# Arc welding robot arm on a pedestal

**Who and why**
- Small metal shops that weld frames and brackets in batches and can't find enough welders.
- Hanging torch cables snag on their jigs, and a changed cable costs half a shift.

**What it is**
- A six-axis arc welding robot arm with its own floor pedestal. The controller cabinet and the wire feeder are supplied separately.

**Targets**
- Reach: 1,434 mm from the first axis to the wrist centre.
- Payload: 3 kg with the torch, its centre of gravity up to 300 mm from the wrist centre and 100 mm off the tool's line.
- Swing: at least 150° to each side. Tool: bends at least 80° up and 120° down, and turns 180° each way.
- Speed: at least 180°/s on the three main axes and 360°/s on the wrist axes, also when these move together.
- Repeats a seam within 0.1 mm.
- The torch cable stays within the arm's outline from the elbow on, and is changed whole.
- Every axis holds its load when power is cut.
- Complete mass under 280 kg; floor space within 950 x 600 mm.

**Must fit**
- Welding tables that need the arm's mounting face 320 mm above the floor.
- Customers' own plates: four M16 on a 260 mm square.
- Cabinet supply: 200 V three-phase, 1.5 kW.
- Torch cable with an M12 end, 26 mm across; M8 contact tips; 1.2 mm wire; 250 A.

**Environment**
- Spatter, grinding dust and fumes; IP54.

**Business**
- 300 a year, at a middle price.
- We are a machine builder with a machine shop and bought-in castings. There is no budget for dies or moulds, and fitters assemble each arm by hand.

**Design reasoning**

## What 3 kg at full stretch asks of the joints

I estimate the moving links at 16 kg (lower arm), 21 kg (elbow with two motors), 9 kg (upper arm) and 3 kg (wrist), plus the payload. With everything stretched out level, J3 holds about 11 kg m x 9.81 = 108 N m. J2 holds 9.81 x (16 x 0.3 + 36 x 0.614 + 11) = 372 N m. At the wrist the payload gives 3 x 9.81 x 0.3 = 8.8 N m on J4 and J5, and 2.9 N m on J6.

J1 lifts no weight, but it has to swing about 45 kg m². Its 1,029 N m peak gives 23 rad/s², so it reaches 220°/s in about 0.2 s, rotor left out.

## No balancer, no linkage

A spring balancer would relieve J2, and a parallel linkage would bring the J3 motor down to the shoulder. Both add bearings and take up the space behind the arm. At 15 rpm, a size 40 cycloidal reducer lasts at 412 N m, which covers 372 and leaves 10% for cables, grease and deeper fork beams, so I use neither. J1 takes the same 1.3 kW motor and 121:1 reducer. J3 has 750 W through 108:1, good for 205 N m.

The lower arm stands on one side only, bolted to the J2 output. A yoke would be stiffer, but its second leg would have to stand outside the J3 motor, which reaches 134 mm past the middle plane on the other side. The arm's joint face lies 166 mm beside the middle plane at the shoulder and 90 mm at the elbow, which puts the upper arm back on the middle. The reducers' own angular-contact bearings carry the links.

The reach is 150 + 614 + √(200² + 640²) = 1,434.5 mm.

## Keeping the middle of the upper arm empty

The torch cable needs the J4 axis for itself. A reducer with a hole that large would be big and dear. Instead, a 150 W motor and a 50:1 strain wave gearhead lie beside the axis and turn a 58-tooth gear on a hollow shaft through a 44-tooth pinion, 66:1 in all. That lasts at 24 N m.

The shaft's bore is 55 mm. It holds a 46 mm plastic liner with a 42 mm passage, and leaves 4.5 mm all round for the wrist motors' 4 mm leads. A 70 x 100 crossed roller bearing carries the upper arm.

A plain gear pair has play, and play shows in the seam. The pinion is therefore split, and four springs of about 93 N spread its halves: 4 x 93 x 0.0235 x 58/44 = 11.5 N m at J4, above the payload's 8.8. Little is left for the arm's own imbalance, and hard starts can still open the play. Both must be worked out and the springs strengthened to suit.

## A wrist with its motors behind it

Wrist motors in the elbow would need nested shafts through J4, and these would narrow the passage. Motors on the J5 axis itself would stick out about 100 mm at each side. So two 100 W motors lie in the root of a fork, and a toothed belt in each beam drives a strain wave reducer at the tip. J5 is geared 80:1 and lasts at 20 N m. J6 goes through 30:1 and a 28:46 bevel pair, 49:1 in all, and lasts at 10 N m. The pair is lapped and shimmed to keep its play small.

The cable passes between the beams and through the tool flange. Its narrowest place before the torch holder is the shock sensor's 28 mm bore, which the 26 mm cable end clears.

Because the J6 reducer sits in the fork, bending J5 also turns J6, and the controller must correct for this. At 6,000 rpm the reducer's output gives 1,200°/s. With J5 at 410°/s against it, J6 keeps (1,200 - 410) x 28/46 = 481°/s.

## Cables past three turning joints

Round J1 the leads lie in a slack loop inside the base, between the central post and the drum. Two 26 mm conduits then run outside the shoulder and elbow joints, one for torch supply and one for motors and encoders. Under a flat cover they follow a channel in the lower arm. A conduit through the J2 and J3 axes would need hollow reducers there.

## When the software fails

J1 stops on a 25 mm mild steel pin against a cast lug. At the drive's peak it sees 1,029 / 0.168 = 6.1 kN on a lever of about 39 mm, or 156 MPa against the steel's 225, so it doesn't yield. A runaway bends it, and it is replaced. J2 and J3 stop on polyurethane pads between square faces, whose lugs are sized for 50 and 20 kN.

All motors have spring-applied brakes. Through the gears they hold 9 x 121 = 1,089 N m at J2, 3 x 108 = 324 at J3, 32 at J4, 26 at J5 and 16 at J6, each well above its load.

## What 300 a year allows

Turret, lower arm, elbow and fork are sand cast in A356. Dies are ruled out, and welded links would need many plates to form the bowed, hollow shapes. The castings have mostly 1.5° of draft and 3 mm of stock on machined faces. The base is cast iron, since weight does no harm there.

The pedestal is a welded box of 10 mm plate under a 30 mm top plate, on four posts with foot bars. Sheet covers are laser cut, the belt covers are milled, odd-shaped ones are printed in PA12, and the small wrist pieces are turned or milled. Motors, reducers, bearings, belts and the bevel pair are bought.

## Keeping the welding current out of the arm

The brass neck carries 250 A. A PTFE sleeve insulates it from its brass jacket, which two cheeks clamp in the holder. A phenolic adapter behind the shock sensor is a second barrier. The neck screws onto the cable's M12 end.

## Building and servicing it

Base, J1 reducer and turret are joined on the bench and bolted to the pedestal. The J1 motor and the J2 drive follow, then the lower arm, the finished elbow and the finished upper arm. Ten long screws through the hollow shaft hold the upper arm, reached from the tail.

The torch cable goes in whole from the tail. The J4 motor comes out through a hatch, after its set screw is loosened through a plugged port under the elbow cover. The encoder battery sits behind its own cover on the connector panel.

## Check against the brief

- **Reach:** met, 1,434 mm.
- **Payload:** met by the drives of J3 to J6 on estimated masses, with no wire feeder on the elbow. Its two M8 bosses are for one, so the buyer must be asked its weight and J2 and J3 worked out with it. J2 has only 10% left for cables, grease and the deeper beams, so its load must be worked out again from weighed parts. The strength of the turret's root is missed: it is estimated at 56 MPa of stress swing against a fatigue limit of 60, and a crack there drops the arm. The swing must be 60 / 1.5 = 40 MPa or less. How thick the turret's walls and the disc under them must be for that has to be worked out, with the weight that this adds, and the root then needs an endurance test.
- **Ranges:** met. Swing ±170°, bend 90° up and 135° down, twist ±200°. Near the lower end of the bend the cable curves to about 42 mm radius, and the wire feeds harder. The cable's maker must be asked whether it stands that, and the wrist made rounder if not.
- **Speeds:** met by the drives; for moving together, see the supply. 200 to 220°/s on the main axes, 410°/s on J4 and J5, and 481°/s on J6 at worst.
- **Repeatability:** to be tested.
- **Torch cable:** changed whole, met. Within the arm's outline, missed near the ends of the bend, where the cable arches past the edges of the fork's beams. The beams must be made deeper until they cover the arch at 80° up and 120° down, which takes some of J2's spare 10%. How far the cable arches there has to be worked out first. Between the beams it is also open to spatter for about 140 mm, so a sleeve of silicone-coated glass fibre, 0.5 mm thick, covers the cable from end to end and is changed with it. The shock sensor's lead beside it is still bare there and needs a sleeve too, since spatter that melts its two wires together would keep the sensor from stopping the arm.
- **Holding without power:** met.
- **Mass:** met as drawn, on an estimate of 246 kg; the 34 kg left must cover the changes below, still to be weighed.
- **Floor space:** met, 842 x 520 mm.
- **Mounting height and bolt pattern:** met.
- **Torch fittings:** met but for the cable's 26 mm end: the holder's bore is 26 mm too, and must be opened behind the jacket. The neck's temperature at 250 A is to be tested.
- **Supply:** 200 V met. Lifting the stretched arm at full speed takes 372 x 3.5 = 1.3 kW at the joint, and J3 adds 108 x 3.8 = 0.4 kW. That is over 1.5 kW: the buyer must be asked if short peaks are allowed, or the cabinet needs an energy store. The average over a working cycle is to be tested.
- **IP54:** missed in the base's cable room, which is only shrouded and drained though it holds the battery board. The space behind the connector panel, with the board, the battery and the connectors' backs, must be closed off from the drum by a wall with a seal round each lead. How that wall is fitted has to be worked out, since the room is 202 x 112 mm and the panel's opening only 182 x 92. Motors, gear rooms and plugs are laid out for it and need testing.
- **Price:** not costed; quotes are needed first. **No dies:** met.

Other weak spots: safe stops at J2 and J3 are missed, as they are not worked out for a runaway at top speed, and J4 to J6 have software limits only. An overrun there can tear leads and cable, so they need hard stops too. The energy of the stretched arm at top speed, with the motor still pushing, has to be worked out and the pads and lugs of J2 and J3 sized for it, since a stop that breaks lets it hit someone. Some cut edges on curved cast skin must be deburred by hand.

The model below doesn't have the turret's thicker walls, the deeper beams, the sleeve on the sensor's lead, the wall in the base, the wider holder bore, the stronger springs in J4's pinion or the new stops of J2 to J6 yet. All of them must be made before its release.

design.py (build123d, millimetres) builds the pieces and their assembly, and ends with product, the parts list, where each made piece names the folder of its shop programs. Its other words: bodies: what moves as one, the first standing still; joins: how the copies of a body hold; joints: a tree, each at 0 in the pose drawn; couples: gears, screws, belts and cables; followers: pushed along until they touch; springs: their two ends; cables: drawn only; order: each copy with the way it comes from, and how far; show: about six seconds of the product at work; stands: false if it is held, hung or bolted down; mounted: what a wall, door or bench holds; yearly: how many are made in a year; spec: the ratings, loads, sizes and flows of such a product; drives: what moves each axis; tools: tool points with their payload; unit: two parts of one bought reducer or screw. Part 1 of 4:

FILE: design.py
"""Six-axis hollow-arm welding robot on a box pedestal: 1,434 mm reach, 3 kg payload."""

import math
from bisect import bisect
from functools import cache
from itertools import accumulate
from typing import NamedTuple

from build123d import *


PITCH = {3: 0.5, 4: 0.7, 5: 0.8, 6: 1, 8: 1.25, 10: 1.5, 12: 1.75, 16: 2}  # ISO 261
CLEAR = {3: 3.4, 4: 4.5, 5: 5.5, 6: 6.6, 8: 9, 10: 11, 12: 14, 16: 18}  # ISO 273
CAP_HEAD = {3: (5.5, 2.5), 4: (7, 3), 5: (8.5, 4), 6: (10, 5), 8: (13, 6), 10: (16, 8), 16: (24, 14)}  # ISO 4762: head, key
WASHER = {8: (8.4, 16, 1.6), 10: (10.5, 20, 2), 16: (17, 30, 3)}  # ISO 7089, 300 HV: bore, outside, thickness
DRILL_POINT = 0.18  # height of a 140 degree point, per diameter
FIT = 0.04  # play of a pilot, off the shaft
TIGHT = 0.01  # interference of a pressed bearing ring
NIP = 0.2  # a bearing ring stands so far proud of its seat, so that its cap clamps it
STOCK = 3  # on the machined faces of castings
DRAFT, LEAST_DRAFT = 1.5, 1.1  # on the castings' upright walls
BACKLASH, BEVEL_BACKLASH = 0.06, 0.01  # off each tooth: the hobbed gears of J4, whose scissor gear takes it up, and the lapped bevel pair of J6
SHIM = 0.5  # the middle size of a set in steps of 0.02
HOME_PIN, WRIST_HOME_PIN = 8, 4  # gauge pins that pass through two links where their axis is zeroed


class Seat(NamedTuple):
    """Round steps (diameter, depth, lead-in) under a face."""
    plane: Plane
    steps: list
    above: float = 0


class Holes(NamedTuple):
    """Equal holes in a face. counter: diameter and depth of a counterbore; sink: diameter of a countersink."""
    plane: Plane
    spots: list
    d: float
    depth: float
    tap: bool = False
    through: bool = False
    counter: tuple = ()
    sink: float = 0
    ream: bool = False
    above: float = 0

    @property
    def core(self):
        return round(self.d - PITCH[self.d] + 0.001, 1) if self.tap else self.d - 0.2 * self.ream

    @property
    def drilled(self):
        return self.depth + (3 * PITCH[self.d] if self.tap else 1.5 * self.ream)


class Pocket(NamedTuple):
    plane: Plane
    points: list
    depth: float
    above: float = 0


class Motor(NamedTuple):
    side: float
    pilot: float
    spigot: float
    circle: float
    screw: int
    flange: float
    stator: float
    brake: float
    encoder: float
    shaft: float
    reach: float
    rotor: float


class Cycloid(NamedTuple):
    """Diameters, then heights over the output face, then the two bolt rings (circle, count, thread)."""
    output: float
    body: float
    flange: float
    carrier: float
    case_at: float
    flange_at: float
    seat_at: float
    pilot_to: float
    length: float
    motor_at: float
    case_bolts: tuple
    output_bolts: tuple


class Wave(NamedTuple):
    """A strain wave unit: its case with bolt circle and count, and the threads of its output."""
    size: int
    case: float
    circle: float
    count: int
    spots: list
    screw: int


def level(z, x=0, y=0):
    return Plane((x, y, z), (1, 0, 0), (0, 0, 1))


def near(y, x=0, z=0):
    return Plane((x, y, z), (1, 0, 0), (0, -1, 0))


def ahead(x, y=0, z=0):
    return Plane((x, y, z), (0, 1, 0), (1, 0, 0))


def flip(plane, at=0):
    """The plane that looks the other way, at a height over this one."""
    return Plane(plane.origin + plane.z_dir * at, plane.x_dir, -plane.z_dir)


def flipped(points):
    return [(p[0], -p[1], *p[2:]) for p in points]


def mirrored(points):
    return points + flipped(points[::-1])


def polar(r, angle):
    return r * math.cos(math.radians(angle)), r * math.sin(math.radians(angle))


def ring(d, count, start=None):
    return [polar(d / 2, (180 / count if start is None else start) + k * 360 / count) for k in range(count)]


def grid(u, v, at=(0, 0)):
    return [(at[0] + a * u / 2, at[1] + b * v / 2) for a, b in ((1, 1), (-1, 1), (-1, -1), (1, -1))]


def frame(u0, u1, v0, v1, r=0):
    return [(u0, v0, r), (u1, v0, r), (u1, v1, r), (u0, v1, r)]


def swung(points, angle):
    c, s = polar(1, angle)
    return [(c * p[0] - s * p[1], s * p[0] + c * p[1], *p[2:]) for p in points]


def wall_face(plane, spot, angle, up, draft=DRAFT):
    """The face of a wall that rises from a spot of a plane and looks along an angle, at a height over that plane (under it, if negative)."""
    out, (c, s) = plane.from_local_coords(polar(1, angle)) - plane.origin, polar(1, math.copysign(draft, up))
    return Plane(plane.from_local_coords((*spot[:2], up)) - out * (up * s / c), plane.z_dir.cross(out), out * c + plane.z_dir * s)


def notch(plane, r, angle, depth=4):
    """A slot 3 wide in a rim."""
    return Pocket(plane, swung(frame(r - 1.5, r + 4, -1.5, 1.5, 1.3), angle), depth)


def bolt_holes(plane, spots, thread, depth, **more):
    return Holes(plane, spots, CLEAR[thread], depth, through=True, **more)


# ---------------------------------------------------------------- axes
MOUNT_HEIGHT = 320
SHOULDER_OUT, SHOULDER_UP, LOWER_ARM, ELBOW_OFFSET, UPPER_ARM = 150, 450, 614, 200, 640
POSE = {"J1": -2, "J2": -24, "J3": 52, "J4": 30, "J5": -26, "J6": 0}  # from lower arm upright, upper arm and tool level
# The controller keeps the links clear of each other and of the pedestal.
LIMITS = {"J1": (-170, 170), "J2": (-90, 155), "J3": (-160, 85), "J4": (-150, 150), "J5": (-90, 135), "J6": (-200, 200)}
OVERRUN = {"J2": 2, "J3": 2}  # past each limit to the hard stop; the draft of the lugs adds one more at J2

# ---------------------------------------------------------------- bought drives
MAIN_MOTOR = Motor(130, 110, 5, 145, 8, 12, 92, 38, 40, 22, 45, 74)
ELBOW_MOTOR = Motor(80, 70, 3, 90, 6, 8, 86, 34, 26, 16, 32, 44)
ROLL_MOTOR = Motor(40, 30, 2.5, 46, 4, 4, 68, 27, 19, 8, 25, 21)
WRIST_MOTOR = ROLL_MOTOR._replace(stator=58)
# The cycloidal reducers' output bolts are one even ring, and the strain wave units have the outline of the flat series
MAIN_GEAR = Cycloid(140, 160, 190, 124, 5, 28, 52, 60, 76, 94, (175, 16, 8), (108, 8, 10))
ELBOW_GEAR = Cycloid(94, 113, 133, 72, 4, 18, 38, 45, 62, 78, (123, 16, 5), (66, 8, 8))
CORD, CORD_GROOVE, CORD_DEEP, CORD_AT = 2, 2.7, 1.5, 4  # O-rings: 25% squeeze on a pilot
KEYS = {22: (6, 32), 16: (5, 22)}  # DIN 6885 by shaft: width, length
INPUT_TEETH, INPUT_WEB, SHAFT_FLAT = 16, 22, 3.5
WAVE_OUTPUT, WAVE_PILOT, WAVE_CENTRE = 46, 50, 10
WAVE_SEAT, WAVE_BACK, WAVE_BOSS, WAVE_SHAFT = 9, 20, 23, 33
WAVE_BEARINGS = [(12, 6.5, 10), (18, 18, 22)]  # the input shaft's two ball bearings, one each side of the wave generator: outside, from, to
WAVE_UNITS = {"J5": Wave(20, 70, 64, 12, ring(34, 8, 0), 5), "J6": Wave(17, 62, 56, 8, ring(23, 8), 4)}
OUTPUT_DOWEL = (8, 20)  # stands in a cycloidal reducer's output, and clocks the link on it
ROLL_BODY, ROLL_FLANGE, ROLL_CIRCLE, ROLL_LENGTH, ROLL_RIM, ROLL_NOSE = 64, 78, 71, 28, 4, 8  # size 20 gearhead
ROLL_SPOTS = ring(32, 8)
ROLL_HUB, ROLL_LOCK, ROLL_LOCK_AT = 20, (4, 6), -20  # the wave generator's hub slides on the motor's shaft, and a set screw locks it on the flat
# The stops of J2 and J3 squeeze polyurethane pads between two lugs that meet squarely. Their lugs are sized for 50 kN at J2 and 20 kN at J3.
STOP_PAD, STOP_BUFFER, PAD_BACK = (28, 22, 10), (28, 28, 20), 2  # long, wide, thick; the steel back


def pad_tap(face):
    return Holes(face, [(0, 0)], 4, 8, tap=True)


def output_pin(plane, gear):
    return Holes(plane, ring(gear.output_bolts[0], 1, 0), OUTPUT_DOWEL[0], OUTPUT_DOWEL[1] / 2, ream=True)


def output_slot(pin):
    """The pilot centres a link, so the dowel has a radial slot in it, and only clocks it."""
    r, half = pin.spots[0][0], (pin.d + FIT) / 2
    return Pocket(pin.plane, frame(r - 5, r + 5, -half, half, 3.5), pin.depth + 1)


# ---------------------------------------------------------------- pedestal
BOX, BOX_WALL, BOX_LOW, PLATE, PLATE_CORNER = 520, 10, 70, 30, 4
BOX_HIGH, BOX_INSIDE = MOUNT_HEIGHT - PLATE - BOX_LOW, BOX - 2 * BOX_WALL
RIM_LONG, RIM_WIDE, RIM_THICK = 416, 40, 15
RIM_AT, RIM_PITCH = (BOX_INSIDE - RIM_WIDE) / 2, 188
POST_D, POST_X, POST_Y, POST_TOP = 30, 287, 240, 188
FOOT_LONG, FOOT_WIDE, FOOT_THICK, FOOT_X = 230, 40, 15, 306
PAD_LONG, PAD_WIDE, WEB_HIGH = 66, 40, 112
WEB_WIDE = POST_X - POST_D / 2 - BOX / 2
MOUNT_SPOTS, MOUNT_DOWELS = grid(260, 260), [(100, -138), (100, 138)]
RIM_TAPS = Holes(level(RIM_THICK), [(k * RIM_PITCH, 0) for k in (-1, 0, 1)], 10, RIM_THICK, tap=True, through=True)
ANCHOR_HOLES = bolt_holes(level(FOOT_THICK), [(28, 0), (84, 0)], 12, FOOT_THICK)
PLATE_SPOTS = [p for s in (1, -1) for k in (-1, 0, 1) for p in ((k * RIM_PITCH, s * RIM_AT), (s * RIM_AT, k * RIM_PITCH))]
PLATE_HOLES = bolt_holes(level(PLATE), PLATE_SPOTS, 10, PLATE, counter=(18, 12))
PLATE_TAPS = Holes(level(PLATE), MOUNT_SPOTS, 16, PLATE, tap=True, through=True)
PLATE_DOWELS = Holes(level(PLATE), MOUNT_DOWELS, 10, 14, ream=True)
PLATE_SLINGS = Holes(level(PLATE), grid(150, 150), 46, PLATE, through=True)  # lifting holes under the base

# ---------------------------------------------------------------- base (z = 0 on the mounting face)
FOOT, FOOT_HIGH, DRUM_R, DRUM_TOP, BASE_WALL, BASE_FLOOR = 310, 20, 151, 165, 9, 10
J1_OUTPUT, J1_WEB, POST_R = 102, 20, 76
PANEL_AT, REAR_HALF, REAR_LOW, REAR_TOP = -266, 110, 8, 138
HOOD, HOOD_TOP = frame(-260, -220, -72, 72, 8), 196
J1_STOP_R, LUG_HALF, LUG_FROM, LUG_TO, LUG_TOP = 168, 13.5, DRUM_R - 8, 184, 152  # the dog meets the lug 1 degree past each limit
STOP_LUG = mirrored([(LUG_FROM - 6, 44), (LUG_FROM + 9, LUG_HALF, 10), (LUG_TO, LUG_HALF)])
LUG_ROOT = swung(mirrored([(REAR_TOP - 4, LUG_HALF + 5), (REAR_TOP, LUG_HALF + 5), (REAR_TOP, LUG_HALF, 3), (REAR_TOP + 4, LUG_HALF)]), 90)
LUG_BRACKET, LUG_SHELF = [(LUG_FROM, 102), (LUG_TO + 4, 128, 4), (LUG_TO + 4, REAR_TOP), (LUG_FROM, REAR_TOP)], mirrored([(118, 70), (LUG_TO, 32, 10)])  # in section and in plan
BASE_HOME = Holes(level(REAR_TOP), [(J1_STOP_R, 26)], HOME_PIN, 10, ream=True)
DRUM_RIB = polar(DRUM_R + 1, 229)
PANEL_WINDOW = frame(-91, 91, -46, 46, 6)
HOOD_ROOM = frame(-252, -228, -64, 64, 6)
BOLT_WELL = [(0, -30), (72, -30), (68, J1_OUTPUT - J1_WEB - STOCK, 3), (0, J1_OUTPUT - J1_WEB - STOCK)]
J1_PLANE = level(J1_OUTPUT)
PANEL_PLANE = flip(ahead(PANEL_AT, 0, (REAR_LOW + REAR_TOP) / 2))
PANEL_WIDE, PANEL_HIGH, PANEL_THICK, SHEET = 212, 124, 4, 2
PANEL_SPOTS = [*grid(198, 108), (0, 54), (0, -54)]
BASE_PILOT = Seat(level(J1_OUTPUT + 3), [(2 * POST_R + 8, 0, 0), (MAIN_GEAR.output, 3, 0.5)], STOCK + 1)
BASE_WELL = Seat(flip(level(J1_OUTPUT - J1_WEB)), [(130, 0, 0)], STOCK + 1)
BASE_RING = bolt_holes(J1_PLANE, ring(*MAIN_GEAR.output_bolts[:2]), 10, J1_WEB)
BASE_PIN = output_pin(J1_PLANE, MAIN_GEAR)
TRANSPORT_TAPS = Holes(flip(level(0)), [(140, 96), (140, -96), (-96, 140), (-96, -140)], 10, FOOT_HIGH, tap=True, through=True)  # for the lifting brackets
BASE_HOLES = bolt_holes(level(FOOT_HIGH), MOUNT_SPOTS, 16, FOOT_HIGH, counter=(32, 3))
BASE_DOWEL = Holes(flip(level(0)), flipped(MOUNT_DOWELS[:1]), 10, 12, ream=True)
BASE_SLOT = Pocket(Plane(MOUNT_DOWELS[1], (0, 1, 0), (0, 0, -1)), frame(-8, 8, -5, 5, 4.5), 12)  # the second dowel only clocks the base
# The harness: diameter, radius about J1, lower and upper run. The four leads of J1 and J2 lie outermost in the loop, as a flat band
HARNESS = {"J1 encoder": (6, 103, 17, 149), "J2 power": (10, 112, 17, 149), "J2 encoder": (6, 121, 17, 149), "J1 power": (10, 130, 17, 149),
    "arm": (16, 126, 31, 135), "welding": (12, 110, 29, 137), "gas": (6, 111, 39, 127), "signal": (4, 105, 39, 127)}
BAND = list(HARNESS)[:4]
# What each conduit carries: diameter, and place round the bundle. Either set fills 40% of the bore or so
ARM_LEADS = {"J3 power": (7, 0), "wrist power": (6, 88), "wrist encoder": (5, 153), "J4 encoder": (4, 201), "J3 encoder": (5, 249), "J4 power": (4, 297)}
SUPPLY_LEADS = {"welding": (12, 0), "gas": (6, 150), "signal": (4, 215)}
BUNDLE_AT, BUNDLE_TURNS = (-210, 42, 78), (45, 60)  # where the arm's leads are laced together, and how each set lies in the snout
SADDLE_WIDE, SADDLE_ANGLE, HANGER_ANGLE = 14, 140, 172  # the clamps on the base and under the turret
SADDLE, SADDLE_FOOT, SADDLE_SOLE, SADDLE_R, SADDLE_SPREAD = frame(91, 137, BASE_FLOOR, 46), frame(86, 100, -20, 20, 3), 4, 91, (9, -9)
SADDLE_TAPS = Holes(flip(level(0)), flipped([polar(SADDLE_R, SADDLE_ANGLE + a) for a in SADDLE_SPREAD]), 4, BASE_FLOOR, tap=True, through=True)
LOOP_ANGLE, TRAY_R, TRAY_ANGLES, TRAY_LIFT, TRAY_THICK = 44, (82, 136), (152, 272), 70, 3  # the loop's upper run slides on a tray, clear of the lower run
TRAY_SPOTS = [polar(92, 170), polar(126, 215), polar(100, 260)]
TRAY_TAPS = Holes(flip(level(0)), flipped(TRAY_SPOTS), 5, BASE_FLOOR, tap=True, through=True)
BASE_DRAIN = Holes(flip(level(0)), PLATE_SLINGS.spots[:1], 9, BASE_FLOOR, through=True)
EARTH_AT, LUG_THICK = (-240, 20), 1
EARTH_TAP = Holes(flip(level(REAR_LOW)), flipped([EARTH_AT]), 6, BASE_WALL, tap=True, through=True)
PANEL_TAPS = Holes(PANEL_PLANE, PANEL_SPOTS, 4, 10, tap=True)

# connector panel, seen from behind with v downward
HAN_AT, HAN_WINDOW, HAN_PITCH = [(72, 0), (12, 0)], (35, 65), (32, 83)  # size 10B bulkhead housings, 57 over their levers
ROUND_PORTS = {"Signal socket": ((-77, -26), 16), "Gas port": ((-27, 30), 12), "Welding terminal": ((-40, -26), 30)}
SOCKET_KEY = (17, 4)  # EN 60974-12 panel socket for a 13 pin: reach and width of the key on its insulating shell
PLUG_DEEP = 14
HATCH_AT, HATCH_WINDOW, HATCH = (-63, 21), (44, 30), (52, 52)
HATCH_SPOTS, CELL_SPOTS = [(0, 21), (0, -21)], [(17, 0), (-17, 0)]
BOARD_AT, BOARD, BOARD_PITCH, BOARD_THICK, BOARD_LIFT = HATCH_AT, (50, 46), (42, 38), 1.6, 40  # its sockets face the battery hatch
BOARD_HOLE, BOARD_PLUGS = 3.2, 12
HAN_SPOTS = [p for at in HAN_AT for p in grid(*HAN_PITCH, at)]
PANEL_THREADS = Holes(level(PANEL_THICK), HAN_SPOTS + [(HATCH_AT[0] + u, HATCH_AT[1] + v) for u, v in HATCH_SPOTS], 4, PANEL_THICK, tap=True, through=True)
PANEL_STUDS = Holes(level(PANEL_THICK), grid(*BOARD_PITCH, BOARD_AT), 3, PANEL_THICK, tap=True, through=True)

# ---------------------------------------------------------------- turret
DISC_R, DISC_LOW, DISC_TOP, HUB_R, MOTOR_PAD_R, MOTOR_BAY_R = 184, 168, 188, 98, 85, 92
HUB_FILLET = 7  # between the hub and the disc's underside
PAD_BEVEL = STOCK + 1.5  # cast on the motor pads, so that facing them leaves no square edge
GATE_FLAT = 192  # where the ingate is milled off
HEAD_R, HEAD_FACE, J2_OUTPUT = 113, -160, -166
J2_PLANE = flip(near(J2_OUTPUT, SHOULDER_OUT, SHOULDER_UP))
UPRIGHT = [(180, -8, 158, -138, 62, 80), (255, -2, 178, -147, 18, 62), (325, 18, 216, -153, -40, 38), (390, 44, 246, -155, -76, 24),
    (450, 50, 252, -155, -82, 20)]  # z, x from, to, y from, to, corner
UPRIGHT_BLEND = [(185, -30, 168, -148, 68, 98), (190, -12, 162, -142, 62, 86), (199, -5, 159, -139, 53, 78)]
UPRIGHT_WALL = 10
BEAD_PLANE = level(DISC_TOP, 1, -100)  # a round bead leads the upright's rear edge into the disc, behind the harness cover
BEAD = [(0, -2), (22, -2), (22, 0), (11, 0, 10), (5, 70, 3), (0, 70)]  # radius, height, corner
UPRIGHT_WINDOW = frame(-16, 16, -20, 20, 5)
UPRIGHT_WINDOW_PLANE = ahead(130, -52, 240)
CORE_HOLE, CORE_SPOTS, UPRIGHT_ROOF = 28, [polar(126, -12), polar(126, -58)], 352
J2_STOP_ANGLE, J2_STOP_R, J2_STOP_Y, J2_LUG_FROM = 252, 124, -182, -136
J2_LUG_TO = J2_STOP_Y - STOP_BUFFER[1] / 2
J2_BACK_ANGLE, ARM_BACK, ARM_BACK_AT = OVERRUN["J2"] - LIMITS["J2"][0], 98, 105  # the lower arm's back edge comes down on the rear buffer
J2_BACK_SEAT = swung([(-ARM_BACK - STOP_BUFFER[2], ARM_BACK_AT + along, r) for along, r in ((19, 3), (0, 0), (-22, 6))], J2_BACK_ANGLE)
TURRET_LUG = [(*polar(HEAD_R, J2_STOP_ANGLE), 2), (*polar(142, J2_STOP_ANGLE), 4), (-62, -152, 10), (-120, -152, 10), J2_BACK_SEAT[0], J2_BACK_SEAT[2], (-60, -110, 10)]
TURRET_LUG_PLANE, HEAD_PLANE = near(J2_LUG_FROM, SHOULDER_OUT, SHOULDER_UP), near(HEAD_FACE, SHOULDER_OUT, SHOULDER_UP)
TURRET_STOP_TAP = pad_tap(wall_face(TURRET_LUG_PLANE, J2_BACK_SEAT[1], J2_BACK_ANGLE, J2_LUG_FROM - J2_STOP_Y))
TURRET_HOME, HOME_BOSS_R = Holes(HEAD_PLANE, [(-70, 95)], HOME_PIN, 12, ream=True), 11
TURRET_EYE = Holes(near(-152, 160, 277), [(0, 0)], 10, 14, tap=True)  # the shipping bracket's lower fixing
UPRIGHT_NUB = ahead(208, -44, 298)
HARNESS_SLOT = [(-132, -46, 14), (-100, -30, 14), (-72, -76, 60), (-26, -101, 14), (-40, -134, 14), (-102, -106, 90)]
SLOT_COVER = [(-152, -44, 14), (-96, -19, 14), (-66, -71, 60), (-17, -96, 14), (-38, -154, 14), (-116, -116, 90)]
SLOT_COVER_THICK, SLOT_COVER_SPOTS = 4, [polar(148, 208), polar(148, 244)]
CABLE_PLAY, BAND_SLOT = 0.2, 5  # in the slot cover, where one slot joins the holes of the band
BAND_TURN, BAND_TOP, BAND_SHIFT = 194, 221, 3  # the band turns back over itself, a little further out where it passes the slot
CROSSINGS = {"arm": (-88, -99, -61, 28), "welding": (-69, -93, -53, 25), "gas": (-49, -105, -40, 34), "signal": (-46, -97, -47, 34)}  # the others: x, y, heading, slope
# The J1 dog is a soft steel pin that hangs in a deep socket. It bears the drive's peak torque (6 kN) without a set. A runaway at top speed and full reach (410 J)
# bends it by 26 degrees in its pocket, at 26 kN (38 at most) and within 6 degrees of J1; it is then replaced. Lug and socket are sized for that force
DOG_D, DOG_TIP, DOG_ROOT, DOG_TOP, DOG_ROOF = 25, 141, 185, 239, 4
DOG_PLANE = flip(level(DOG_ROOT, -J1_STOP_R))
DOG_POCKET = Pocket(DOG_PLANE, frame(-15, 15, -27, 27, 14), 0, DOG_ROOT - DISC_LOW + 1)
DOG_SOCKET = Seat(DOG_PLANE, [(DOG_D, DOG_TOP - DOG_ROOT, 1)])
DOG_BOSS = frame(-GATE_FLAT - 2, -142, -44, 44, 22)
DOG_HOLE = bolt_holes(level(DOG_TOP + DOG_ROOF, -J1_STOP_R), [(0, 0)], 6, DOG_ROOF)
DOG_TAP = Holes(level(DOG_TOP), [(0, 0)], 6, 14, tap=True)
LID_SPOTS = [polar(168, a) for a in (124, 158, 202, 228)]
LID_TAPS = Holes(flip(level(DISC_LOW)), flipped(LID_SPOTS), 5, DISC_TOP - DISC_LOW, tap=True, through=True)
DISC_HOME = Holes(flip(level(DISC_LOW)), flipped(BASE_HOME.spots), HOME_PIN, DISC_TOP - DISC_LOW, ream=True, through=True)
CONDUIT_D, CONDUIT_BORE, CONDUIT_GRIP, CONDUIT_SPOTS, CLAMP_SIZE = 26, 21, 0.4, (-16.5, 16.5), (62, 20, 32)  # two corrugated conduits: for the torch, and for the motors
TURRET_CLAMP = Plane((-6, -152, DISC_TOP), (*polar(1, 256), 0), (0, 0, 1))
DISC_TAPS = Holes(flip(level(DISC_LOW)), flipped([tuple(TURRET_CLAMP.origin)[:2], *SLOT_COVER_SPOTS]), 4, DISC_TOP - DISC_LOW, tap=True, through=True)
HANGER = [(105, DISC_LOW), (103, 156), (98, 151), (98, 121), (130, 121), (136.5, 128), (136.5, DISC_LOW)]
HANGER_SPOTS = [(110, 0), (130, 0)]
STACK, STACK_FOOT, STACK_SOLE, STACK_ANGLE = frame(97, 138, DISC_TOP, BAND_TOP + 9), frame(102, 136, -7, 24, 3), 5, 164  # the band's clamp on the turret
HANGER_HOLES = bolt_holes(flip(level(DISC_LOW)), [polar(r, -HANGER_ANGLE) for r, _ in HANGER_SPOTS], 4, DISC_TOP - DISC_LOW)
LID_AT, SKIRT_LOW, SKIRT_R, SKIRT_SIDE, SKIRT_FRONT, SKIRT_CORNER = 248, 190, 200, 195, 96, 20
SKIRT_FROM, SKIRT_TO, SKIRT_BEVEL = 220, 112, 26  # the rolled part, in degrees about J1
LID_OPENING = [(-34, 108, 4), (-90, 76, 20), (-90, -104, 20), (-56, -181, 12), (SKIRT_FRONT - SKIRT_BEVEL, -188, 2)]


def gear_seat(plane, gear, motor, face=None, shroud=0, rim=0):
    """Shroud, pilot and grease room of a cycloidal reducer, and the motor's pilot behind it."""
    top = gear.seat_at if face is None else face
    steps = [(shroud, gear.seat_at - top, 1)] * bool(shroud) + [(gear.body, gear.pilot_to + 2 - top, 1), (gear.carrier + 6, gear.length + 4 - top, 0),
        (motor.pilot, gear.motor_at + STOCK + 1 - top, 0)]
    return Seat(flip(plane, top), [(rim, 0, 0)] + steps, STOCK + 1)


def gear_taps(plane, gear, motor):
    """The reducer's bolt ring; the motor's four screws with the grease inlet and outlet."""
    circle, count, thread = gear.case_bolts
    return (Holes(flip(plane, gear.seat_at), ring(circle, count), thread, 2 * thread + 2, tap=True),
            Holes(flip(plane, gear.pilot_to + 2), ring(motor.circle, 4) + ring(motor.circle, 2), motor.screw, gear.motor_at - gear.pilot_to - 2, tap=True, through=True))


J1_SEAT = gear_seat(J1_PLANE, MAIN_GEAR, MAIN_MOTOR, rim=2 * HUB_R + 6)
J2_SEAT = gear_seat(J2_PLANE, MAIN_GEAR, MAIN_MOTOR, HEAD_FACE - J2_OUTPUT, 200, 2 * HEAD_R - 2)
J1_TAPS, J2_TAPS = (gear_taps(p, MAIN_GEAR, MAIN_MOTOR) for p in (J1_PLANE, J2_PLANE))
J1_PAD, J2_PAD = (Seat(p.offset(MAIN_GEAR.motor_at), [(2 * MOTOR_PAD_R + 4, 0, 0)], STOCK + 1) for p in (J1_PLANE, J2_PLANE))

# ---------------------------------------------------------------- lower arm (z along it, from the shoulder axis)
ARM_PLANE = Plane((0, 0, 0), (0, 0, 1), (0, -1, 0))
# along, front edge, back edge (backward), inner face, outer face (from the middle plane), fullness
ARM_ROWS = [(-107, -106, 106, 166, 208, 5), (15, -104, 104, 166, 208, 5), (70, -74, 99, 166, 208, 5), (130, -34, 97, 165, 208, 5), (200, -11, 98, 146, 208, 5),
    (290, -5, 94, 136, 208, 5),
            (390, -9, 86, 133, 207, 5), (450, -14, 78, 119, 188, 5), (510, -24, 67, 99, 156, 5), (560, -44, 61, 93, 137, 5), (605, -59, 61, 92, 135, 5),
            (675, -61, 61, 92, 135, 5)]
CHANNEL_ROWS = [(84, 2, 48, 211, 262, 4), (130, -2, 60, 190, 256, 5), (190, 9, 75, 173, 244, 6), (290, 11, 78, 172, 244, 6), (390, 6, 72, 170, 244, 6),
    (450, 0, 63, 156, 222, 6), (510, -6, 50, 138, 190, 5), (558, -10, 32, 141, 182, 4)]
ARM_ROOM_ROWS = [(215, 18, 72, 151, 164, 4), (290, 4, 85, 143, 164, 5), (390, 0, 77, 140, 162, 5), (450, -4, 68, 127, 148, 5), (500, -8, 54, 110, 131, 4)]
ARM_WINDOWS, ARM_WINDOW_D = [(-44, 268), (-42, 336)], 36
J3_OUTPUT, ARM_SEAT, ELBOW_CAP_SEAT, J3_WEB = -90, -205, -131, 18
SHOULDER_CAP, ELBOW_CAP = 154, 102
SHOULDER_CAP_SPOTS, ELBOW_CAP_SPOTS = ring(SHOULDER_CAP - 12, 4, 0), ring(ELBOW_CAP - 10, 4, 0)
ARM_PILOTS = (Seat(flip(near(J2_OUTPUT + 3)), [(160, 0, 0), (MAIN_GEAR.output, 3, 0.5)], STOCK + 1),
    Seat(flip(near(J3_OUTPUT + 2, 0, LOWER_ARM)), [(112, 0, 0), (ELBOW_GEAR.output, 2, 0.5)], STOCK + 1))
ARM_WELLS = (Seat(near(ARM_SEAT), [(SHOULDER_CAP + 1, 0, 3.5), (130, J2_OUTPUT - J1_WEB - ARM_SEAT, 0)], 5),
    Seat(near(ELBOW_CAP_SEAT, 0, LOWER_ARM), [(ELBOW_CAP + 1, 0, 6.5), (84, J3_OUTPUT - J3_WEB - ELBOW_CAP_SEAT, 0)], 8))  # the rims are chamfered where they stand over the caps
ARM_RINGS = (bolt_holes(near(J2_OUTPUT - J1_WEB), ring(*MAIN_GEAR.output_bolts[:2]), 10, J1_WEB),
    bolt_holes(near(J3_OUTPUT - J3_WEB, 0, LOWER_ARM), ring(*ELBOW_GEAR.output_bolts[:2]), 8, J3_WEB))
ARM_COVER = [(-93, 182, 6), (8, 182, 6), (0, 290, 600), (4, 412, 6), (-82, 412, 6), (-91, 290, 600)]
ARM_COVER_SPOTS = [(-84, 196), (-1, 196), (-85, 292), (-4, 292), (-78, 380), (-1, 380)]
ARM_COVER_SEAT = Pocket(near(ARM_SEAT), frame(-120, 36, 181, 430, 10), 0, 5)
ARM_TAPS = (Holes(near(ARM_SEAT), SHOULDER_CAP_SPOTS + ARM_COVER_SPOTS, 4, 10, tap=True), Holes(near(ELBOW_CAP_SEAT, 0, LOWER_ARM), ELBOW_CAP_SPOTS, 4, 10, tap=True))
CLAMP_SPOTS, CLAMP_SEAT = [(-43, 226), (-41, 372)], -170
CLAMP_POCKETS = [Pocket(near(CLAMP_SEAT), frame(x - 32, x + 32, z - 15, z + 15, 7.5), 0, 34) for x, z in CLAMP_SPOTS]
CLAMP_TAPS = Holes(near(CLAMP_SEAT), CLAMP_SPOTS, 4, 10, tap=True, through=True)
ARM_PINS = output_pin(flip(near(J2_OUTPUT)), MAIN_GEAR), output_pin(flip(near(J3_OUTPUT, 0, LOWER_ARM)), ELBOW_GEAR)
ARM_LUG_ANGLE = J2_STOP_ANGLE + LIMITS["J2"][1] + OVERRUN["J2"]
ARM_LUG = swung([(90, STOP_BUFFER[2]), (J2_STOP_R + 17, STOP_BUFFER[2], 2), (J2_STOP_R + 17, 40, 8), (100, 62)], ARM_LUG_ANGLE)
ARM_STOP_TAP = pad_tap(wall_face(near(J2_LUG_TO), *swung([(J2_STOP_R, STOP_BUFFER[2])], ARM_LUG_ANGLE), ARM_LUG_ANGLE - 90, J2_LUG_TO - J2_STOP_Y))
# The elbow's stop block runs into two notches in the arm's inner face, whose ends are radial
J3_STOP_ANGLE, J3_STOP_HALF, J3_STOP_R, J3_STOP_TO = 42, 27, 87, -116
ARM_NOTCHES = [Pocket(flip(near(J3_STOP_TO - 2, 0, LOWER_ARM)),
    flipped(swung(frame(66, 112, *sorted((0, 44 * side)), 5.5), J3_STOP_ANGLE - limit - side * (J3_STOP_HALF + OVERRUN["J3"]))), 0, 27)
    for limit, side in zip(LIMITS["J3"], (-1, 1))]
J3_HOME_R, J3_HOME_ANGLE, J3_HOME_POSE = 86, 238, -30  # J3 is zeroed 30 degrees up
ARM_HOMES = (Holes(flip(near(J2_OUTPUT)), flipped(TURRET_HOME.spots), HOME_PIN, 43, ream=True, through=True),
    Holes(flip(near(J3_OUTPUT - 3, 0, LOWER_ARM)), [polar(J3_HOME_R, -J3_HOME_ANGLE)], HOME_PIN, 52, ream=True, through=True))

# ---------------------------------------------------------------- elbow (x along the upper arm, from the elbow axis)
J3_PLANE, BARREL_R, BARREL_FACE, NECK_NEAR, NECK_FAR, ELBOW_WALL = flip(near(J3_OUTPUT)), 78, -86, 79, 20, 7
NECK = [(-90, 8, 14), (-94, 86, 14), (-22, 92, 50), (31, 163, 60), (30, 214, 14), (140, 214, 20), (178, 160, 20), (178, 80, 30), (48, -50, 20), (-30, -50, 30)]
NECK_ROOM = [(12, 80, 10), (12, 122, 10), (38, 160, 20), (38, 204, 6), (146, 204, 18), (146, 62, 8), (84, 2, 4), (64, 52, 60)]
HEEL_ROOM = [(-84, 24, 8), (-87, 80, 8), (-27, 84, 8)]
ROLL_MODULE, ROLL_WHEEL, ROLL_PINION, PINION_ANGLE = 1.5, 58, 44, 230
ROLL_CENTRES = ROLL_MODULE * (ROLL_WHEEL + ROLL_PINION) / 2
PINION_AT = polar(ROLL_CENTRES, PINION_ANGLE)
TAIL_AT, SPLIT_AT, GEARS_AT, GEAR_FACE, ROLLER_AT, FORK_FACE = 86, 186, 194, 15, 213, 237
ROLLER, ROLL_SHAFT, ROLL_BORE, ROLL_PASSAGE = (70, 100, 13), (180, 241), 55, 76  # crossed roller ring: bore, outside, width
REAR_SEAL, FRONT_SEAL, ROLLER_LAND, ROLLER_TO = (70, 80, 5), (80, 90, 5), 91, ROLLER_AT + ROLLER[2]
# The steel seal cap is piloted in the bearing's seat and bolted down flat on the gear cover. Its shim is picked 0.02 to 0.04 thicker than the gap, and clamps the outer ring
CAP_AT, CAP_THICK, CAP_PILOT, CAP_BORE = ROLLER_TO + SHIM, 9, 2, 86
GEAR_CASE = [(-95, -104, 45), (22, -106, 45), (62, -14, 60), (52, 60, 56), (-40, 60, 56), (-95, -36, 50)]  # about the J4 axis
GEAR_CASE_SPOTS, GEAR_CASE_DOWELS = [(-66, -12), (4, -78)], [polar(53, 80), (18, -56)]
SEAL_CAP, SEAL_CAP_SPOTS = 118, ring(109, 12, PINION_ANGLE - 15)  # the first two end in the cover, over the pinion; the others go through to the housing
TAIL_CAP, TAIL_ROOM, TAIL_SPOTS = 94, 103, ring(85, 4)
FEEDER_SPOTS, FEEDER_TOP = [(122, 0), (170, 0)], 264
FEEDER_RIB, FEEDER_RIB_THICK = [(-72, 210), (-8, 210), (-8, 259), (-42, 248, 40)], 7
NECK_RIB, NECK_RIB_HIGH = [(76, 150, 4), (88, 150, 4), (99, 204, 4), (87, 204, 4)], 4
SIDE_COVER, SIDE_FACET = [(104, 166), (166, 198), (203, 182), (207, 132), (188, 102), (148, 92), (110, 112)], 13
SIDE_PAD = [(104, 166, 10), (160, 195, 10), (182, 186, 10), (182, 104, 10), (148, 92, 10), (110, 112, 10)]
SIDE_SEAT, SIDE_DEEP, SIDE_WALL, SIDE_SPOTS = -98, 48, 3, [(116, 160), (168, 180), (172, 110)]
SERVICE_AT, SERVICE_SEAT, SERVICE, SERVICE_SPOTS = (82, 103), 23, (84, 86), grid(72, 68)  # over the J4 motor's sockets
GROMMET, GROMMET_SQUEEZE, GROMMET_AT = 30, 1.5, (12, -19)
GROMMET_HOLES = {"welding": (0, -6), "gas": (-4.5, 7.5), "signal": (-9.5, 2), "J3 power": (3.5, 7.5), "J3 encoder": (9, 2)}
# The J4 motor comes out backward through a hatch in the neck
BACK_FOOT, BACK_SLOPE = (-29, 89), 57
BACK_PAD = [BACK_FOOT, (0, 80), (60, 170), tuple(Vector(*BACK_FOOT) + Vector(*polar(114, BACK_SLOPE)))[:2]]
BACK_PLANE = wall_face(near(0), BACK_FOOT, BACK_SLOPE + 90, 0)
BACK_WINDOW = Pocket(flip(ahead(44)), flipped([(-71, 108, 7.5), (-19, 108, 7.5), (-19, 145, 7.5), (-42, 164, 7.5), (-71, 164, 7.5)]), 0, 64)
MOTOR_HATCH = [(-12, 6, 4), (-12, 76, 4), (-107, 76, 4), (-107, 50, 4), (-69, 14, 4), (-69, 6, 4)]
BACK_TAPS = Holes(BACK_PLANE, [(-17, 60), (-101, 63), (-24, 12), (-58, 12)], 4, 7, tap=True)
ROLL_BARREL = [(0, TAIL_AT - STOCK), (47, TAIL_AT - STOCK), (50, 120, 100), (51, 170), (0, 170)]
HARNESS_WINDOW = frame(122, 146, 107, 172, 9)
SERVICE_WINDOW = frame(-30, 30, -37, 37, 10)
# Hood and floor are the halves of a closed box. They part on the conduits' axes in its snout, where a rib sits in a corrugation of each
MOUTH_AT, MOUTH_ANGLE, MOUTH_SLOPE, MOUTH_UP, MOUTH_RIB = (116, 117), -140, 20, 20, 1
SNOUT_HALF, SNOUT_HIGH, SNOUT_OUT, SNOUT_IN, SNOUT_ROOT = 33, 42, 12, 6, 20
SNOUT = wall_face(level(0), MOUTH_AT, MOUTH_ANGLE, 0, 0)
MOUTH = Plane(SNOUT.location * Pos(0, MOUTH_UP) * Rot(-MOUTH_SLOPE, 0, 0))
FLOOR_WINDOW = [(118, 126, 4), (135, 106, 4), (147, 106, 6), *HARNESS_WINDOW[2:]]
FLOOR_LIP, LIP_HIGH, LIP_PLAY, LIP_FROM = 1.5, 5, 0.3, 150  # it backs the joint and stiffens the floor where that overhangs the pad
SIDE_HOLES, MOUTH_HOLE = (bolt_holes(level(SIDE_DEEP), spots, 4, SIDE_DEEP, counter=(8, SIDE_DEEP - seat)) for spots, seat in ((SIDE_SPOTS, 8), ([MOUTH_AT], 27)))
BLOCK_PLANE = Plane(near(BARREL_FACE).location * Rot(0, 0, J3_STOP_ANGLE))
BLOCK_HIGH, BLOCK_SPOTS = BARREL_FACE - J3_STOP_TO, [(J3_STOP_R, 11), (J3_STOP_R, -11)]
BLOCK_SIDE = swung([(J3_STOP_R + k * STOP_PAD[0] / 2, -STOP_PAD[2], 1) for k in (-1, 0, 1)], J3_STOP_HALF)
STOP_BLOCK = [(73, 0, 70), *BLOCK_SIDE[::2], (104, 0, 90), *flipped(BLOCK_SIDE[::-2])]
BLOCK_HOLES = bolt_holes(level(BLOCK_HIGH), BLOCK_SPOTS, 8, BLOCK_HIGH, counter=(14, 14))
BLOCK_TAPS = [pad_tap(wall_face(level(0), (BLOCK_SIDE[1][0], side * BLOCK_SIDE[1][1]), side * (J3_STOP_HALF + 90), BLOCK_HIGH - STOP_PAD[1] / 2, 0)) for side in (1, -1)]
ELBOW_EAR = swung([(J3_HOME_R - 16, -22), (J3_HOME_R + 16, 0, 9), (J3_HOME_R - 16, 22)], J3_HOME_ANGLE + J3_HOME_POSE)
ELBOW_HOME = Holes(near(BARREL_FACE), [polar(J3_HOME_R, J3_HOME_ANGLE + J3_HOME_POSE)], HOME_PIN, 12, ream=True)
SPLIT_PLANE, TAIL_PLANE = ahead(SPLIT_AT, 0, ELBOW_OFFSET), flip(ahead(TAIL_AT, 0, ELBOW_OFFSET))
ROLL_PLANE = ahead(SPLIT_AT, PINION_AT[0], ELBOW_OFFSET + PINION_AT[1])
SERVICE_PLANE = flip(near(SERVICE_SEAT, *SERVICE_AT))
J3_SEAT = gear_seat(J3_PLANE, ELBOW_GEAR, ELBOW_MOTOR, BARREL_FACE - J3_OUTPUT, 141, 2 * BARREL_R + 4)
J3_TAPS = gear_taps(J3_PLANE, ELBOW_GEAR, ELBOW_MOTOR)
J3_PAD = Seat(J3_PLANE.offset(ELBOW_GEAR.motor_at), [(110, 0, 0)], STOCK + 1)
ELBOW_STOP_SEAT = Pocket(BLOCK_PLANE, frame(60, 110, -44, 44, 9.5), 0, STOCK + 1)
ELBOW_STOP_TAPS = Holes(BLOCK_PLANE, BLOCK_SPOTS, 8, 16, tap=True)
EYE_TAP = Holes(near(BARREL_FACE, 84, 112), [(0, 0)], 10, 14, tap=True, through=True)  # for the shipping bracket, and plugged in service
SERVICE_PAD = Pocket(SERVICE_PLANE, frame(-45, 45, -46, 46, 7.5), 0, STOCK)
SEAL_SEAT = Seat(SPLIT_PLANE, [(REAR_SEAL[1], REAR_SEAL[2] + 0.5, 0.5), (ROLL_PASSAGE, 93, 0)])
ROLL_SEAT = Seat(ROLL_PLANE, [(ROLL_BODY, 42, 0.5)])
TAIL_SEAT = Seat(TAIL_PLANE, [(TAIL_ROOM, 0, 0), (ROLL_PASSAGE, 8, 0.5)], 80)
ROLL_TAPS = Holes(ROLL_PLANE, ring(ROLL_CIRCLE, 6, 20), 3, 8, tap=True)
ROLL_PORT = Holes(near(SIDE_SEAT, SPLIT_AT + ROLL_LOCK_AT, ROLL_PLANE.origin.Z), [(0, 0)], 6, ROLL_PLANE.origin.Y - ROLL_BODY / 2 - SIDE_SEAT, tap=True,
    through=True)  # the key's way to the wave generator's set screw, plugged, under the elbow cover
SPLIT_TAPS = Holes(SPLIT_PLANE, GEAR_CASE_SPOTS + SEAL_CAP_SPOTS[2:], 4, 12, tap=True)
SPLIT_DOWELS = Holes(SPLIT_PLANE, GEAR_CASE_DOWELS, 5, 9, ream=True)
TAIL_TAPS = Holes(TAIL_PLANE, TAIL_SPOTS, 4, 10, tap=True)
FEEDER_TAPS = Holes(level(FEEDER_TOP), FEEDER_SPOTS, 8, 14, tap=True)
SIDE_TAPS = Holes(near(SIDE_SEAT), [*SIDE_SPOTS, MOUTH_AT], 4, 10, tap=True)
JUNCTION_AT, JUNCTION_SPOTS = (166, 146), [(0, 20), (0, -20)]
JUNCTION_TAPS = Holes(near(SIDE_SEAT, *JUNCTION_AT), JUNCTION_SPOTS, 4, 10, tap=True)
SERVICE_TAPS = Holes(SERVICE_PLANE, SERVICE_SPOTS, 4, 10, tap=True, through=True)

# gear cover, hollow shaft and caps: z along the J4 axis
GEAR_COVER = CAP_AT + CAP_PILOT - SPLIT_AT
GEAR_ROOM = GEARS_AT + GEAR_FACE + 1 - SPLIT_AT
COVER_ROOMS = (Seat(flip(level(0)), [(93, GEAR_ROOM, 0)]), Seat(flip(level(0, *PINION_AT)), [(81, GEAR_ROOM, 0), (28, GEAR_ROOM + 3.5, 0)]))
COVER_BEARING = Seat(level(GEAR_COVER), [(ROLLER[1], ROLLER[2] + SHIM + CAP_PILOT, 0.5), (ROLLER_LAND, GEAR_COVER - GEAR_ROOM + 1, 0)])
COVER_HOLES = bolt_holes(level(GEAR_COVER), GEAR_CASE_SPOTS, 4, GEAR_COVER, counter=(7.6, GEAR_COVER - 21))
COVER_RING = bolt_holes(level(GEAR_COVER), SEAL_CAP_SPOTS[2:], 4, GEAR_COVER)
COVER_DOWEL = Holes(flip(level(0)), flipped(GEAR_CASE_DOWELS[:1]), 5, 8, ream=True)
COVER_SLOT = Pocket(Plane(GEAR_CASE_DOWELS[1], Vector(GEAR_CASE_DOWELS[1]) - Vector(GEAR_CASE_DOWELS[0]), (0, 0, -1)), frame(-4, 4, -2.5, 2.5, 2), 8)
COVER_TAPS = Holes(level(GEAR_COVER), SEAL_CAP_SPOTS[:2], 4, 11, tap=True)
COVER_GREASE = Holes(level(GEAR_COVER), [(-64, -72)], 6, GEAR_COVER - GEAR_ROOM, tap=True, through=True)
SEAL_CAP_HOLES = bolt_holes(level(CAP_THICK), SEAL_CAP_SPOTS, 4, CAP_THICK - CAP_PILOT)
J4_MARK = 80  # a gauge blade drops into the notches of cap and fork where J4 is zeroed
SEAL_CAP_MARK = notch(SEAL_CAP_HOLES.plane, SEAL_CAP / 2, J4_MARK)
SHAFT_CIRCLE = (ROLL_BORE + ROLLER[0]) / 2
SHAFT_SPOTS, SHAFT_LONG = ring(SHAFT_CIRCLE, 10), ROLL_SHAFT[1] - ROLL_SHAFT[0] - NIP
SHAFT_HOLES = Holes(level(SHAFT_LONG), SHAFT_SPOTS, 4.3, SHAFT_LONG, through=True)
SHAFT_PIN = Holes(level(SHAFT_LONG), ring(SHAFT_CIRCLE, 1, 0), 4.1, 6)
# The scissor gear turns on the pinion's hub, and four springs spread the two against both flanks of the wheel: 4 x 93 N, or 11.5 N m at J4, whose rated load is 8.8.
# It is wound up by one tooth, and a pin through both holds it so until it is in mesh.
PINION_FACE, PINION_HUB, SCISSOR_PLAY, CLIP = 10, 16, 0.1, (12, 23, 1.3)  # DIN 6799: groove, outside, thickness
SCISSOR_TURN = math.degrees(4 * BACKLASH / ROLL_MODULE / ROLL_PINION)
SPRING_D, SPRING_WIRE, SPRING_COILS, SPRING_FREE, SPRING_LONG, SPRING_R, SPRING_TURNS = 6, 1.2, 7, 17, 13.6, 23.5, (0, 90, 180, 270)
SPRING_BED = [(SPRING_R - 3.8, -SPRING_LONG / 2, 0.8), (SPRING_R + 3.8, -SPRING_LONG / 2, 0.8), (SPRING_R + 3.8, 12, 3.7), (SPRING_R - 3.8, 12, 3.7)]
PINION_BEDS = [Pocket(level(PINION_FACE), swung(SPRING_BED, turn), SPRING_D / 2 + 0.1) for turn in SPRING_TURNS]
SCISSOR_BEDS = [bed._replace(plane=flip(bed.plane), points=swung(bed.points, SCISSOR_TURN)) for bed in PINION_BEDS]
PINION_HOLES = bolt_holes(level(PINION_FACE), ROLL_SPOTS, 4, PINION_FACE, counter=(7.6, 4.5))
PINION_LOCK = Holes(level(PINION_FACE), [polar(SPRING_R, 45)], 3, PINION_FACE, through=True)
SCISSOR_LOCK = Holes(flip(level(PINION_FACE)), flipped(PINION_LOCK.spots), 3, GEAR_FACE - PINION_FACE, through=True)
# The liner is the torch cable's 42 passage. It turns with fork and shaft, so that the leads lie still on it, and its tail runs in the tail cap.
LINER_D, LINER_WALL, LINER_FROM, LINER_TO, LINER_FLOAT, LINER_LOCK_AT = 46, 2, 76, 468, 2, 430
LINER_HOLE = Holes(near(-LINER_D / 2, 0, LINER_LOCK_AT - LINER_FROM), [(0, 0)], 4.2, LINER_WALL, through=True)
LINER_SLEEVE, LINER_SLEEVE_BORE, LINER_SLEEVE_LONG = 52, 43, 16  # stretched on; soft, so that it takes up the shift of the fork's core
TAIL_THICK, TAIL_HUB, TAIL_HUB_D = 4, 14, 62
TAIL_HOLES = bolt_holes(level(TAIL_THICK), TAIL_SPOTS, 4, TAIL_THICK)
INLET_TAPS = Holes(level(TAIL_HUB), ring(54, 2), 3, 8, tap=True)
INLET_D, INLET_SPIGOT, INLET_FLANGE = 32, 2, 4  # the torch cable's plug

# ---------------------------------------------------------------- upper arm (x along it, on the J4 axis)
FORK_HALF, FORK_WINDOW, FORK_FLOOR, FORK_BACK, FORK_TOP, WINDOW_FROM, TIP_R = 70, 48, 54, 244, 70, 468, 40

FORK_SIDE = [(FORK_BACK, -27, 8), (FORK_BACK, 54, 12), (260, FORK_TOP, 16), (412, FORK_TOP, 20), (570, TIP_R, 150), (UPPER_ARM + TIP_R, TIP_R, TIP_R - 0.1),
    (UPPER_ARM + TIP_R, -54, TIP_R - 0.1), (572, -21, 120), (440, -9, 200), (365, -7, 150), (300, -21, 150)]
BELT_PITCH, PULLEY_TEETH, BELT_WIDE, BELT_THICK, BELT_AT = 5, 18, 9, 1.7, 69  # HTD 5M
BELTS, WRIST_MOTOR_UP = {"J5": 640, "J6": 750}, 44
PULLEY_D, PULLEY_FLANGE, PULLEY_RIM, PULLEY_WIDE, GROOVE_D, GROOVE_DEEP = 27.5, 32, 1.5, 11, 3.2, 2.2
MOTOR_X = {j: UPPER_ARM - math.sqrt(((long - BELT_PITCH * PULLEY_TEETH) / 2) ** 2 - WRIST_MOTOR_UP ** 2) for j, long in BELTS.items()}
HAND = {"J5": 1, "J6": -1}  # the near and the far beam
BELT_ROOM = [(280, 0, 7.5), (280, 65, 7.5), (400, 65, 7.5), (440, 52, 30), (632, 19, 7.5), (632, -18, 7.5), (440, 8, 30), (400, 0, 7.5)]
LID_ROOM = [(292, 24, 14), (292, 62.5, 14), (384, 62.5, 30), (659, 15.5, 17), (659, -21.5, 17), (440, 8, 30), (400, 14, 30)]
FORK_LID = [(256, -25, 8), (256, 58, 10), (268, FORK_TOP, 16), *FORK_SIDE[3:]]
FORK_LID_THICK, FORK_LID_SKIN, FORK_LID_BEVEL = 13, 2, 5
TIP_SEAMS, SEAM_WIDE, LID_SEAM_DEEP, BEAM_SEAM_DEEP = (571, 585), 3, 0.5, 1  # across the covers and the beams' inner faces
FORK_LID_SPOTS = [(270, 52), (270, -12), (444, 0), (452, 55), (560, -13.5), (578, 33)]
PLUG_SPOTS, TOP_SPOTS = [(490, 60), (490, -60)], [(282, 22), (282, -22)]
MOTOR_PLATE, MOTOR_PLATE_THICK, SLOT_SPOTS, SLOT_PLAY = [(-25, -42, 3), (25, -42, 3), (25, 20, 3), (-25, 20, 3)], 4, [(-14, -33), (14, -33)], 4
SMALL_MOTOR_SPOTS = ring(WRIST_MOTOR.circle, 2, 45)
MOTOR_PLATE_TAPS = Holes(level(MOTOR_PLATE_THICK), flipped(SMALL_MOTOR_SPOTS), 4, MOTOR_PLATE_THICK, tap=True, through=True)
PULLEY_SET = Holes(ahead(PULLEY_D / 2 - GROOVE_DEEP, 0, 6), [(0, 0)], 3, 8, tap=True, through=True, above=3)
FORK_PILOT = Seat(flip(ahead(FORK_FACE)), [(100, 0, 0), (ROLLER[0], ROLL_SHAFT[1] - FORK_FACE, 0.3), (ROLL_BORE, 19, 0)], STOCK + 1)
FORK_TAPS = Holes(flip(ahead(ROLL_SHAFT[1])), SHAFT_SPOTS, 4, 11, tap=True)
FORK_PIN = Holes(FORK_TAPS.plane, SHAFT_PIN.spots, 4, 7, ream=True)
FORK_NECK_R, FORK_TUBE_R = 47, 32
FORK_MARK = notch(FORK_PILOT.plane, FORK_NECK_R - 1, -J4_MARK)
FORK_TUBE = [(0, FORK_FACE - STOCK - 1), (FORK_NECK_R, FORK_FACE - STOCK + 1), (FORK_NECK_R + 1, 256, 6), (FORK_TUBE_R + 1, 274, 10), (FORK_TUBE_R, WINDOW_FROM + 30),
    (0, WINDOW_FROM + 30)]
FORK_PASSAGE = [(0, FORK_FACE - 30), (25, FORK_FACE - 30), (25, 252), (27.5, 255), (27, 440), (LINER_SLEEVE / 2, 446), (LINER_SLEEVE / 2, WINDOW_FROM + 35),
    (0, WINDOW_FROM + 35)]
LINER_LOCK = Holes(flip(level(-FORK_TUBE_R - 0.5, LINER_LOCK_AT)), [(0, 0)], 4, 6, tap=True, through=True)
MOTOR_ROOM = [(258, 2, 5), (258, 56, 5), (267, 65, 5), (410, 65, 10), (452, 56, 5), (452, 2, 5)]
MOTOR_WINDOW, MOTOR_WINDOW_CORE = frame(284, 397, 21, 65, 7.5), frame(287, 394, 24, 62, 5)
FORK_WEB = 10
FORK_PLUGS = Holes(level(53), PLUG_SPOTS, 8, 12, through=True, counter=(15, 0), above=6)
FORK_TOP_PLUG = Holes(level(FORK_TOP), [(345, 61), (345, -61)], FORK_PLUGS.d, 5, through=True)
FORK_TOP_HOLES = bolt_holes(level(FORK_TOP), TOP_SPOTS, 4, 6)
FORK_CEILING, LEAD_D, LEAD_R, LEAD_CLOCKS = MOTOR_ROOM[2][1], 4, (LINER_D + ROLL_BORE) / 4, (70.5, 83.5, 96.5, 109.5)  # the wrist motors' leads
LOOP_AT, LOOP_R, LOOP_TURN = 132, 30, 365
LEAD_CLAMP = [(260, 21.5), (266, 21.5), (266, 50), (270, 54), (288, 54), (288, FORK_CEILING), (272, FORK_CEILING), (260, 53)]
LEAD_CLAMP_WIDE, INSERT_D, INSERT_LONG = 56, 5, 8


def beam(hand, out, x=0, z=0):
    """The plane at a distance out from the fork's middle, looking outward with v up; u runs forward on the near beam."""
    return Plane((x, -hand * out, z), (hand, 0, 0), (0, -hand, 0))


def handed(points, hand):
    return [(hand * p[0], *p[1:]) for p in points]


def beam_features(joint):
    """Belt room, motor window, reducer seat and tapped holes of one fork beam."""
    hand, wave, deep = HAND[joint], WAVE_UNITS[joint], FORK_HALF - FORK_FLOOR
    return (Pocket(beam(hand, FORK_HALF), handed(BELT_ROOM, hand), deep), Pocket(beam(hand, FORK_FLOOR), handed(MOTOR_WINDOW, hand), FORK_WEB + STOCK + 1),
            Seat(beam(hand, FORK_HALF, UPPER_ARM), [(wave.case + 1, deep, 0), (WAVE_PILOT, FORK_HALF - FORK_WINDOW + 1, 0.3)]),
            (Holes(beam(hand, FORK_FLOOR, UPPER_ARM), ring(wave.circle, wave.count), 3, FORK_FLOOR - FORK_WINDOW, tap=True, through=True),
             Holes(beam(hand, FORK_HALF), handed(FORK_LID_SPOTS, hand), 3, 8, tap=True),
             Holes(beam(hand, FORK_FLOOR, MOTOR_X[joint], WRIST_MOTOR_UP), SLOT_SPOTS, 4, FORK_WEB, tap=True, through=True)))


# ---------------------------------------------------------------- wrist and torch (x along the tool, from the J5 axis)
WRIST_HALF, WRIST_R, WRIST_FACE, WRIST_OUTPUT = 46, 58, 44, FORK_FLOOR - WAVE_SEAT
SLOT_FLOOR, CABLE_HORN = 9, 18  # the torch cable wraps the rounded underside when J5 is bent right down
WRIST_SIDE = [(-31, -29, 28), (SLOT_FLOOR, -29, 9.5), (SLOT_FLOOR, 1 - WRIST_R, CABLE_HORN), (WRIST_FACE, 1 - WRIST_R), (WRIST_FACE, WRIST_R - 1), (20, WRIST_R - 1, 10),
    (-31, 22, 30)]
WRIST_SLOT = Pocket(flip(ahead(SLOT_FLOOR)), frame(-35, 23, -75, 75, 10), 0, 42)
BEVEL_MODULE, BEVEL_RING, BEVEL_PINION, BEVEL_FACE, BEVEL_BACK, BEVEL_WEB = 1.5, 46, 28, 7, 36, 32
STEADY, STEADY_AT, PINION_FLOOR = (35, 47, 7), 36.5, 27  # bearing 6807
SPINDLE_BEARING, SPINDLE_AT, SPINDLE_SEAL, PASSAGE = (50, 65, 7), 37, (55, 63, 5), 42  # bearings 71810
NOSE_D, NOSE_PILOT, NOSE_FROM, NOSE_TO, NOSE_CAP_TO, NOSE_SPOTS = 92, 74, 33.5, 51, 60, ring(82, 6)
FLANGE_D, FLANGE_FROM, FLANGE_AT, FLANGE_SPOTS, FLANGE_DOWEL = 72, 62, 70, ring(63, 6, 0), [polar(31.5, 90)]  # hollow torch flange
SPINDLE_LAND, SPINDLE_SEAL_AT, TAIL_SEAL, TAIL_SEAL_AT = 61, 54.5, (45, 52, 4), 11
# The ring nut clamps wheel, shim and both inner rings against the flange's shoulder, which gives the matched pair its preload
NUT_THREAD, NUT_PITCH, NUT_D, NUT_FROM, NUT_TO, NUT_RELIEF = 48, 1, 54, 16, 21.5, (46.6, 21, 24)
NUT_SLOTS = [notch(flip(level(NUT_FROM)), NUT_D / 2, turn, 3) for turn in (0, 90, 180, 270)]
WHEEL_KEY, WHEEL_KEY_LONG, WHEEL_KEY_AT = 4, 10, 30  # DIN 6885
FLANGE_KEYWAY = Pocket(ahead(SPINDLE_BEARING[0] / 2, 0, WHEEL_KEY_AT), frame(-WHEEL_KEY / 2, WHEEL_KEY / 2, -WHEEL_KEY_LONG / 2, WHEEL_KEY_LONG / 2, WHEEL_KEY / 2), 2.5)
WRIST_BORE = Seat(ahead(WRIST_FACE), [(NOSE_PILOT, WRIST_FACE - TAIL_SEAL_AT - TAIL_SEAL[2], 0.5), (TAIL_SEAL[1], WRIST_FACE - TAIL_SEAL_AT, 0.3),
    (TAIL_SEAL[0] + 0.6, WRIST_FACE - SLOT_FLOOR + 0.5, 0)])
WRIST_PILOT = Seat(beam(1, WRIST_HALF), [(WAVE_OUTPUT, WRIST_HALF - WRIST_OUTPUT, 0.3)])
WRIST_STEADY = Seat(beam(-1, WRIST_HALF), [(STEADY[1] + 0.02, WRIST_HALF - PINION_FLOOR, 0.5)])  # G7: the outer ring slides in, and floats
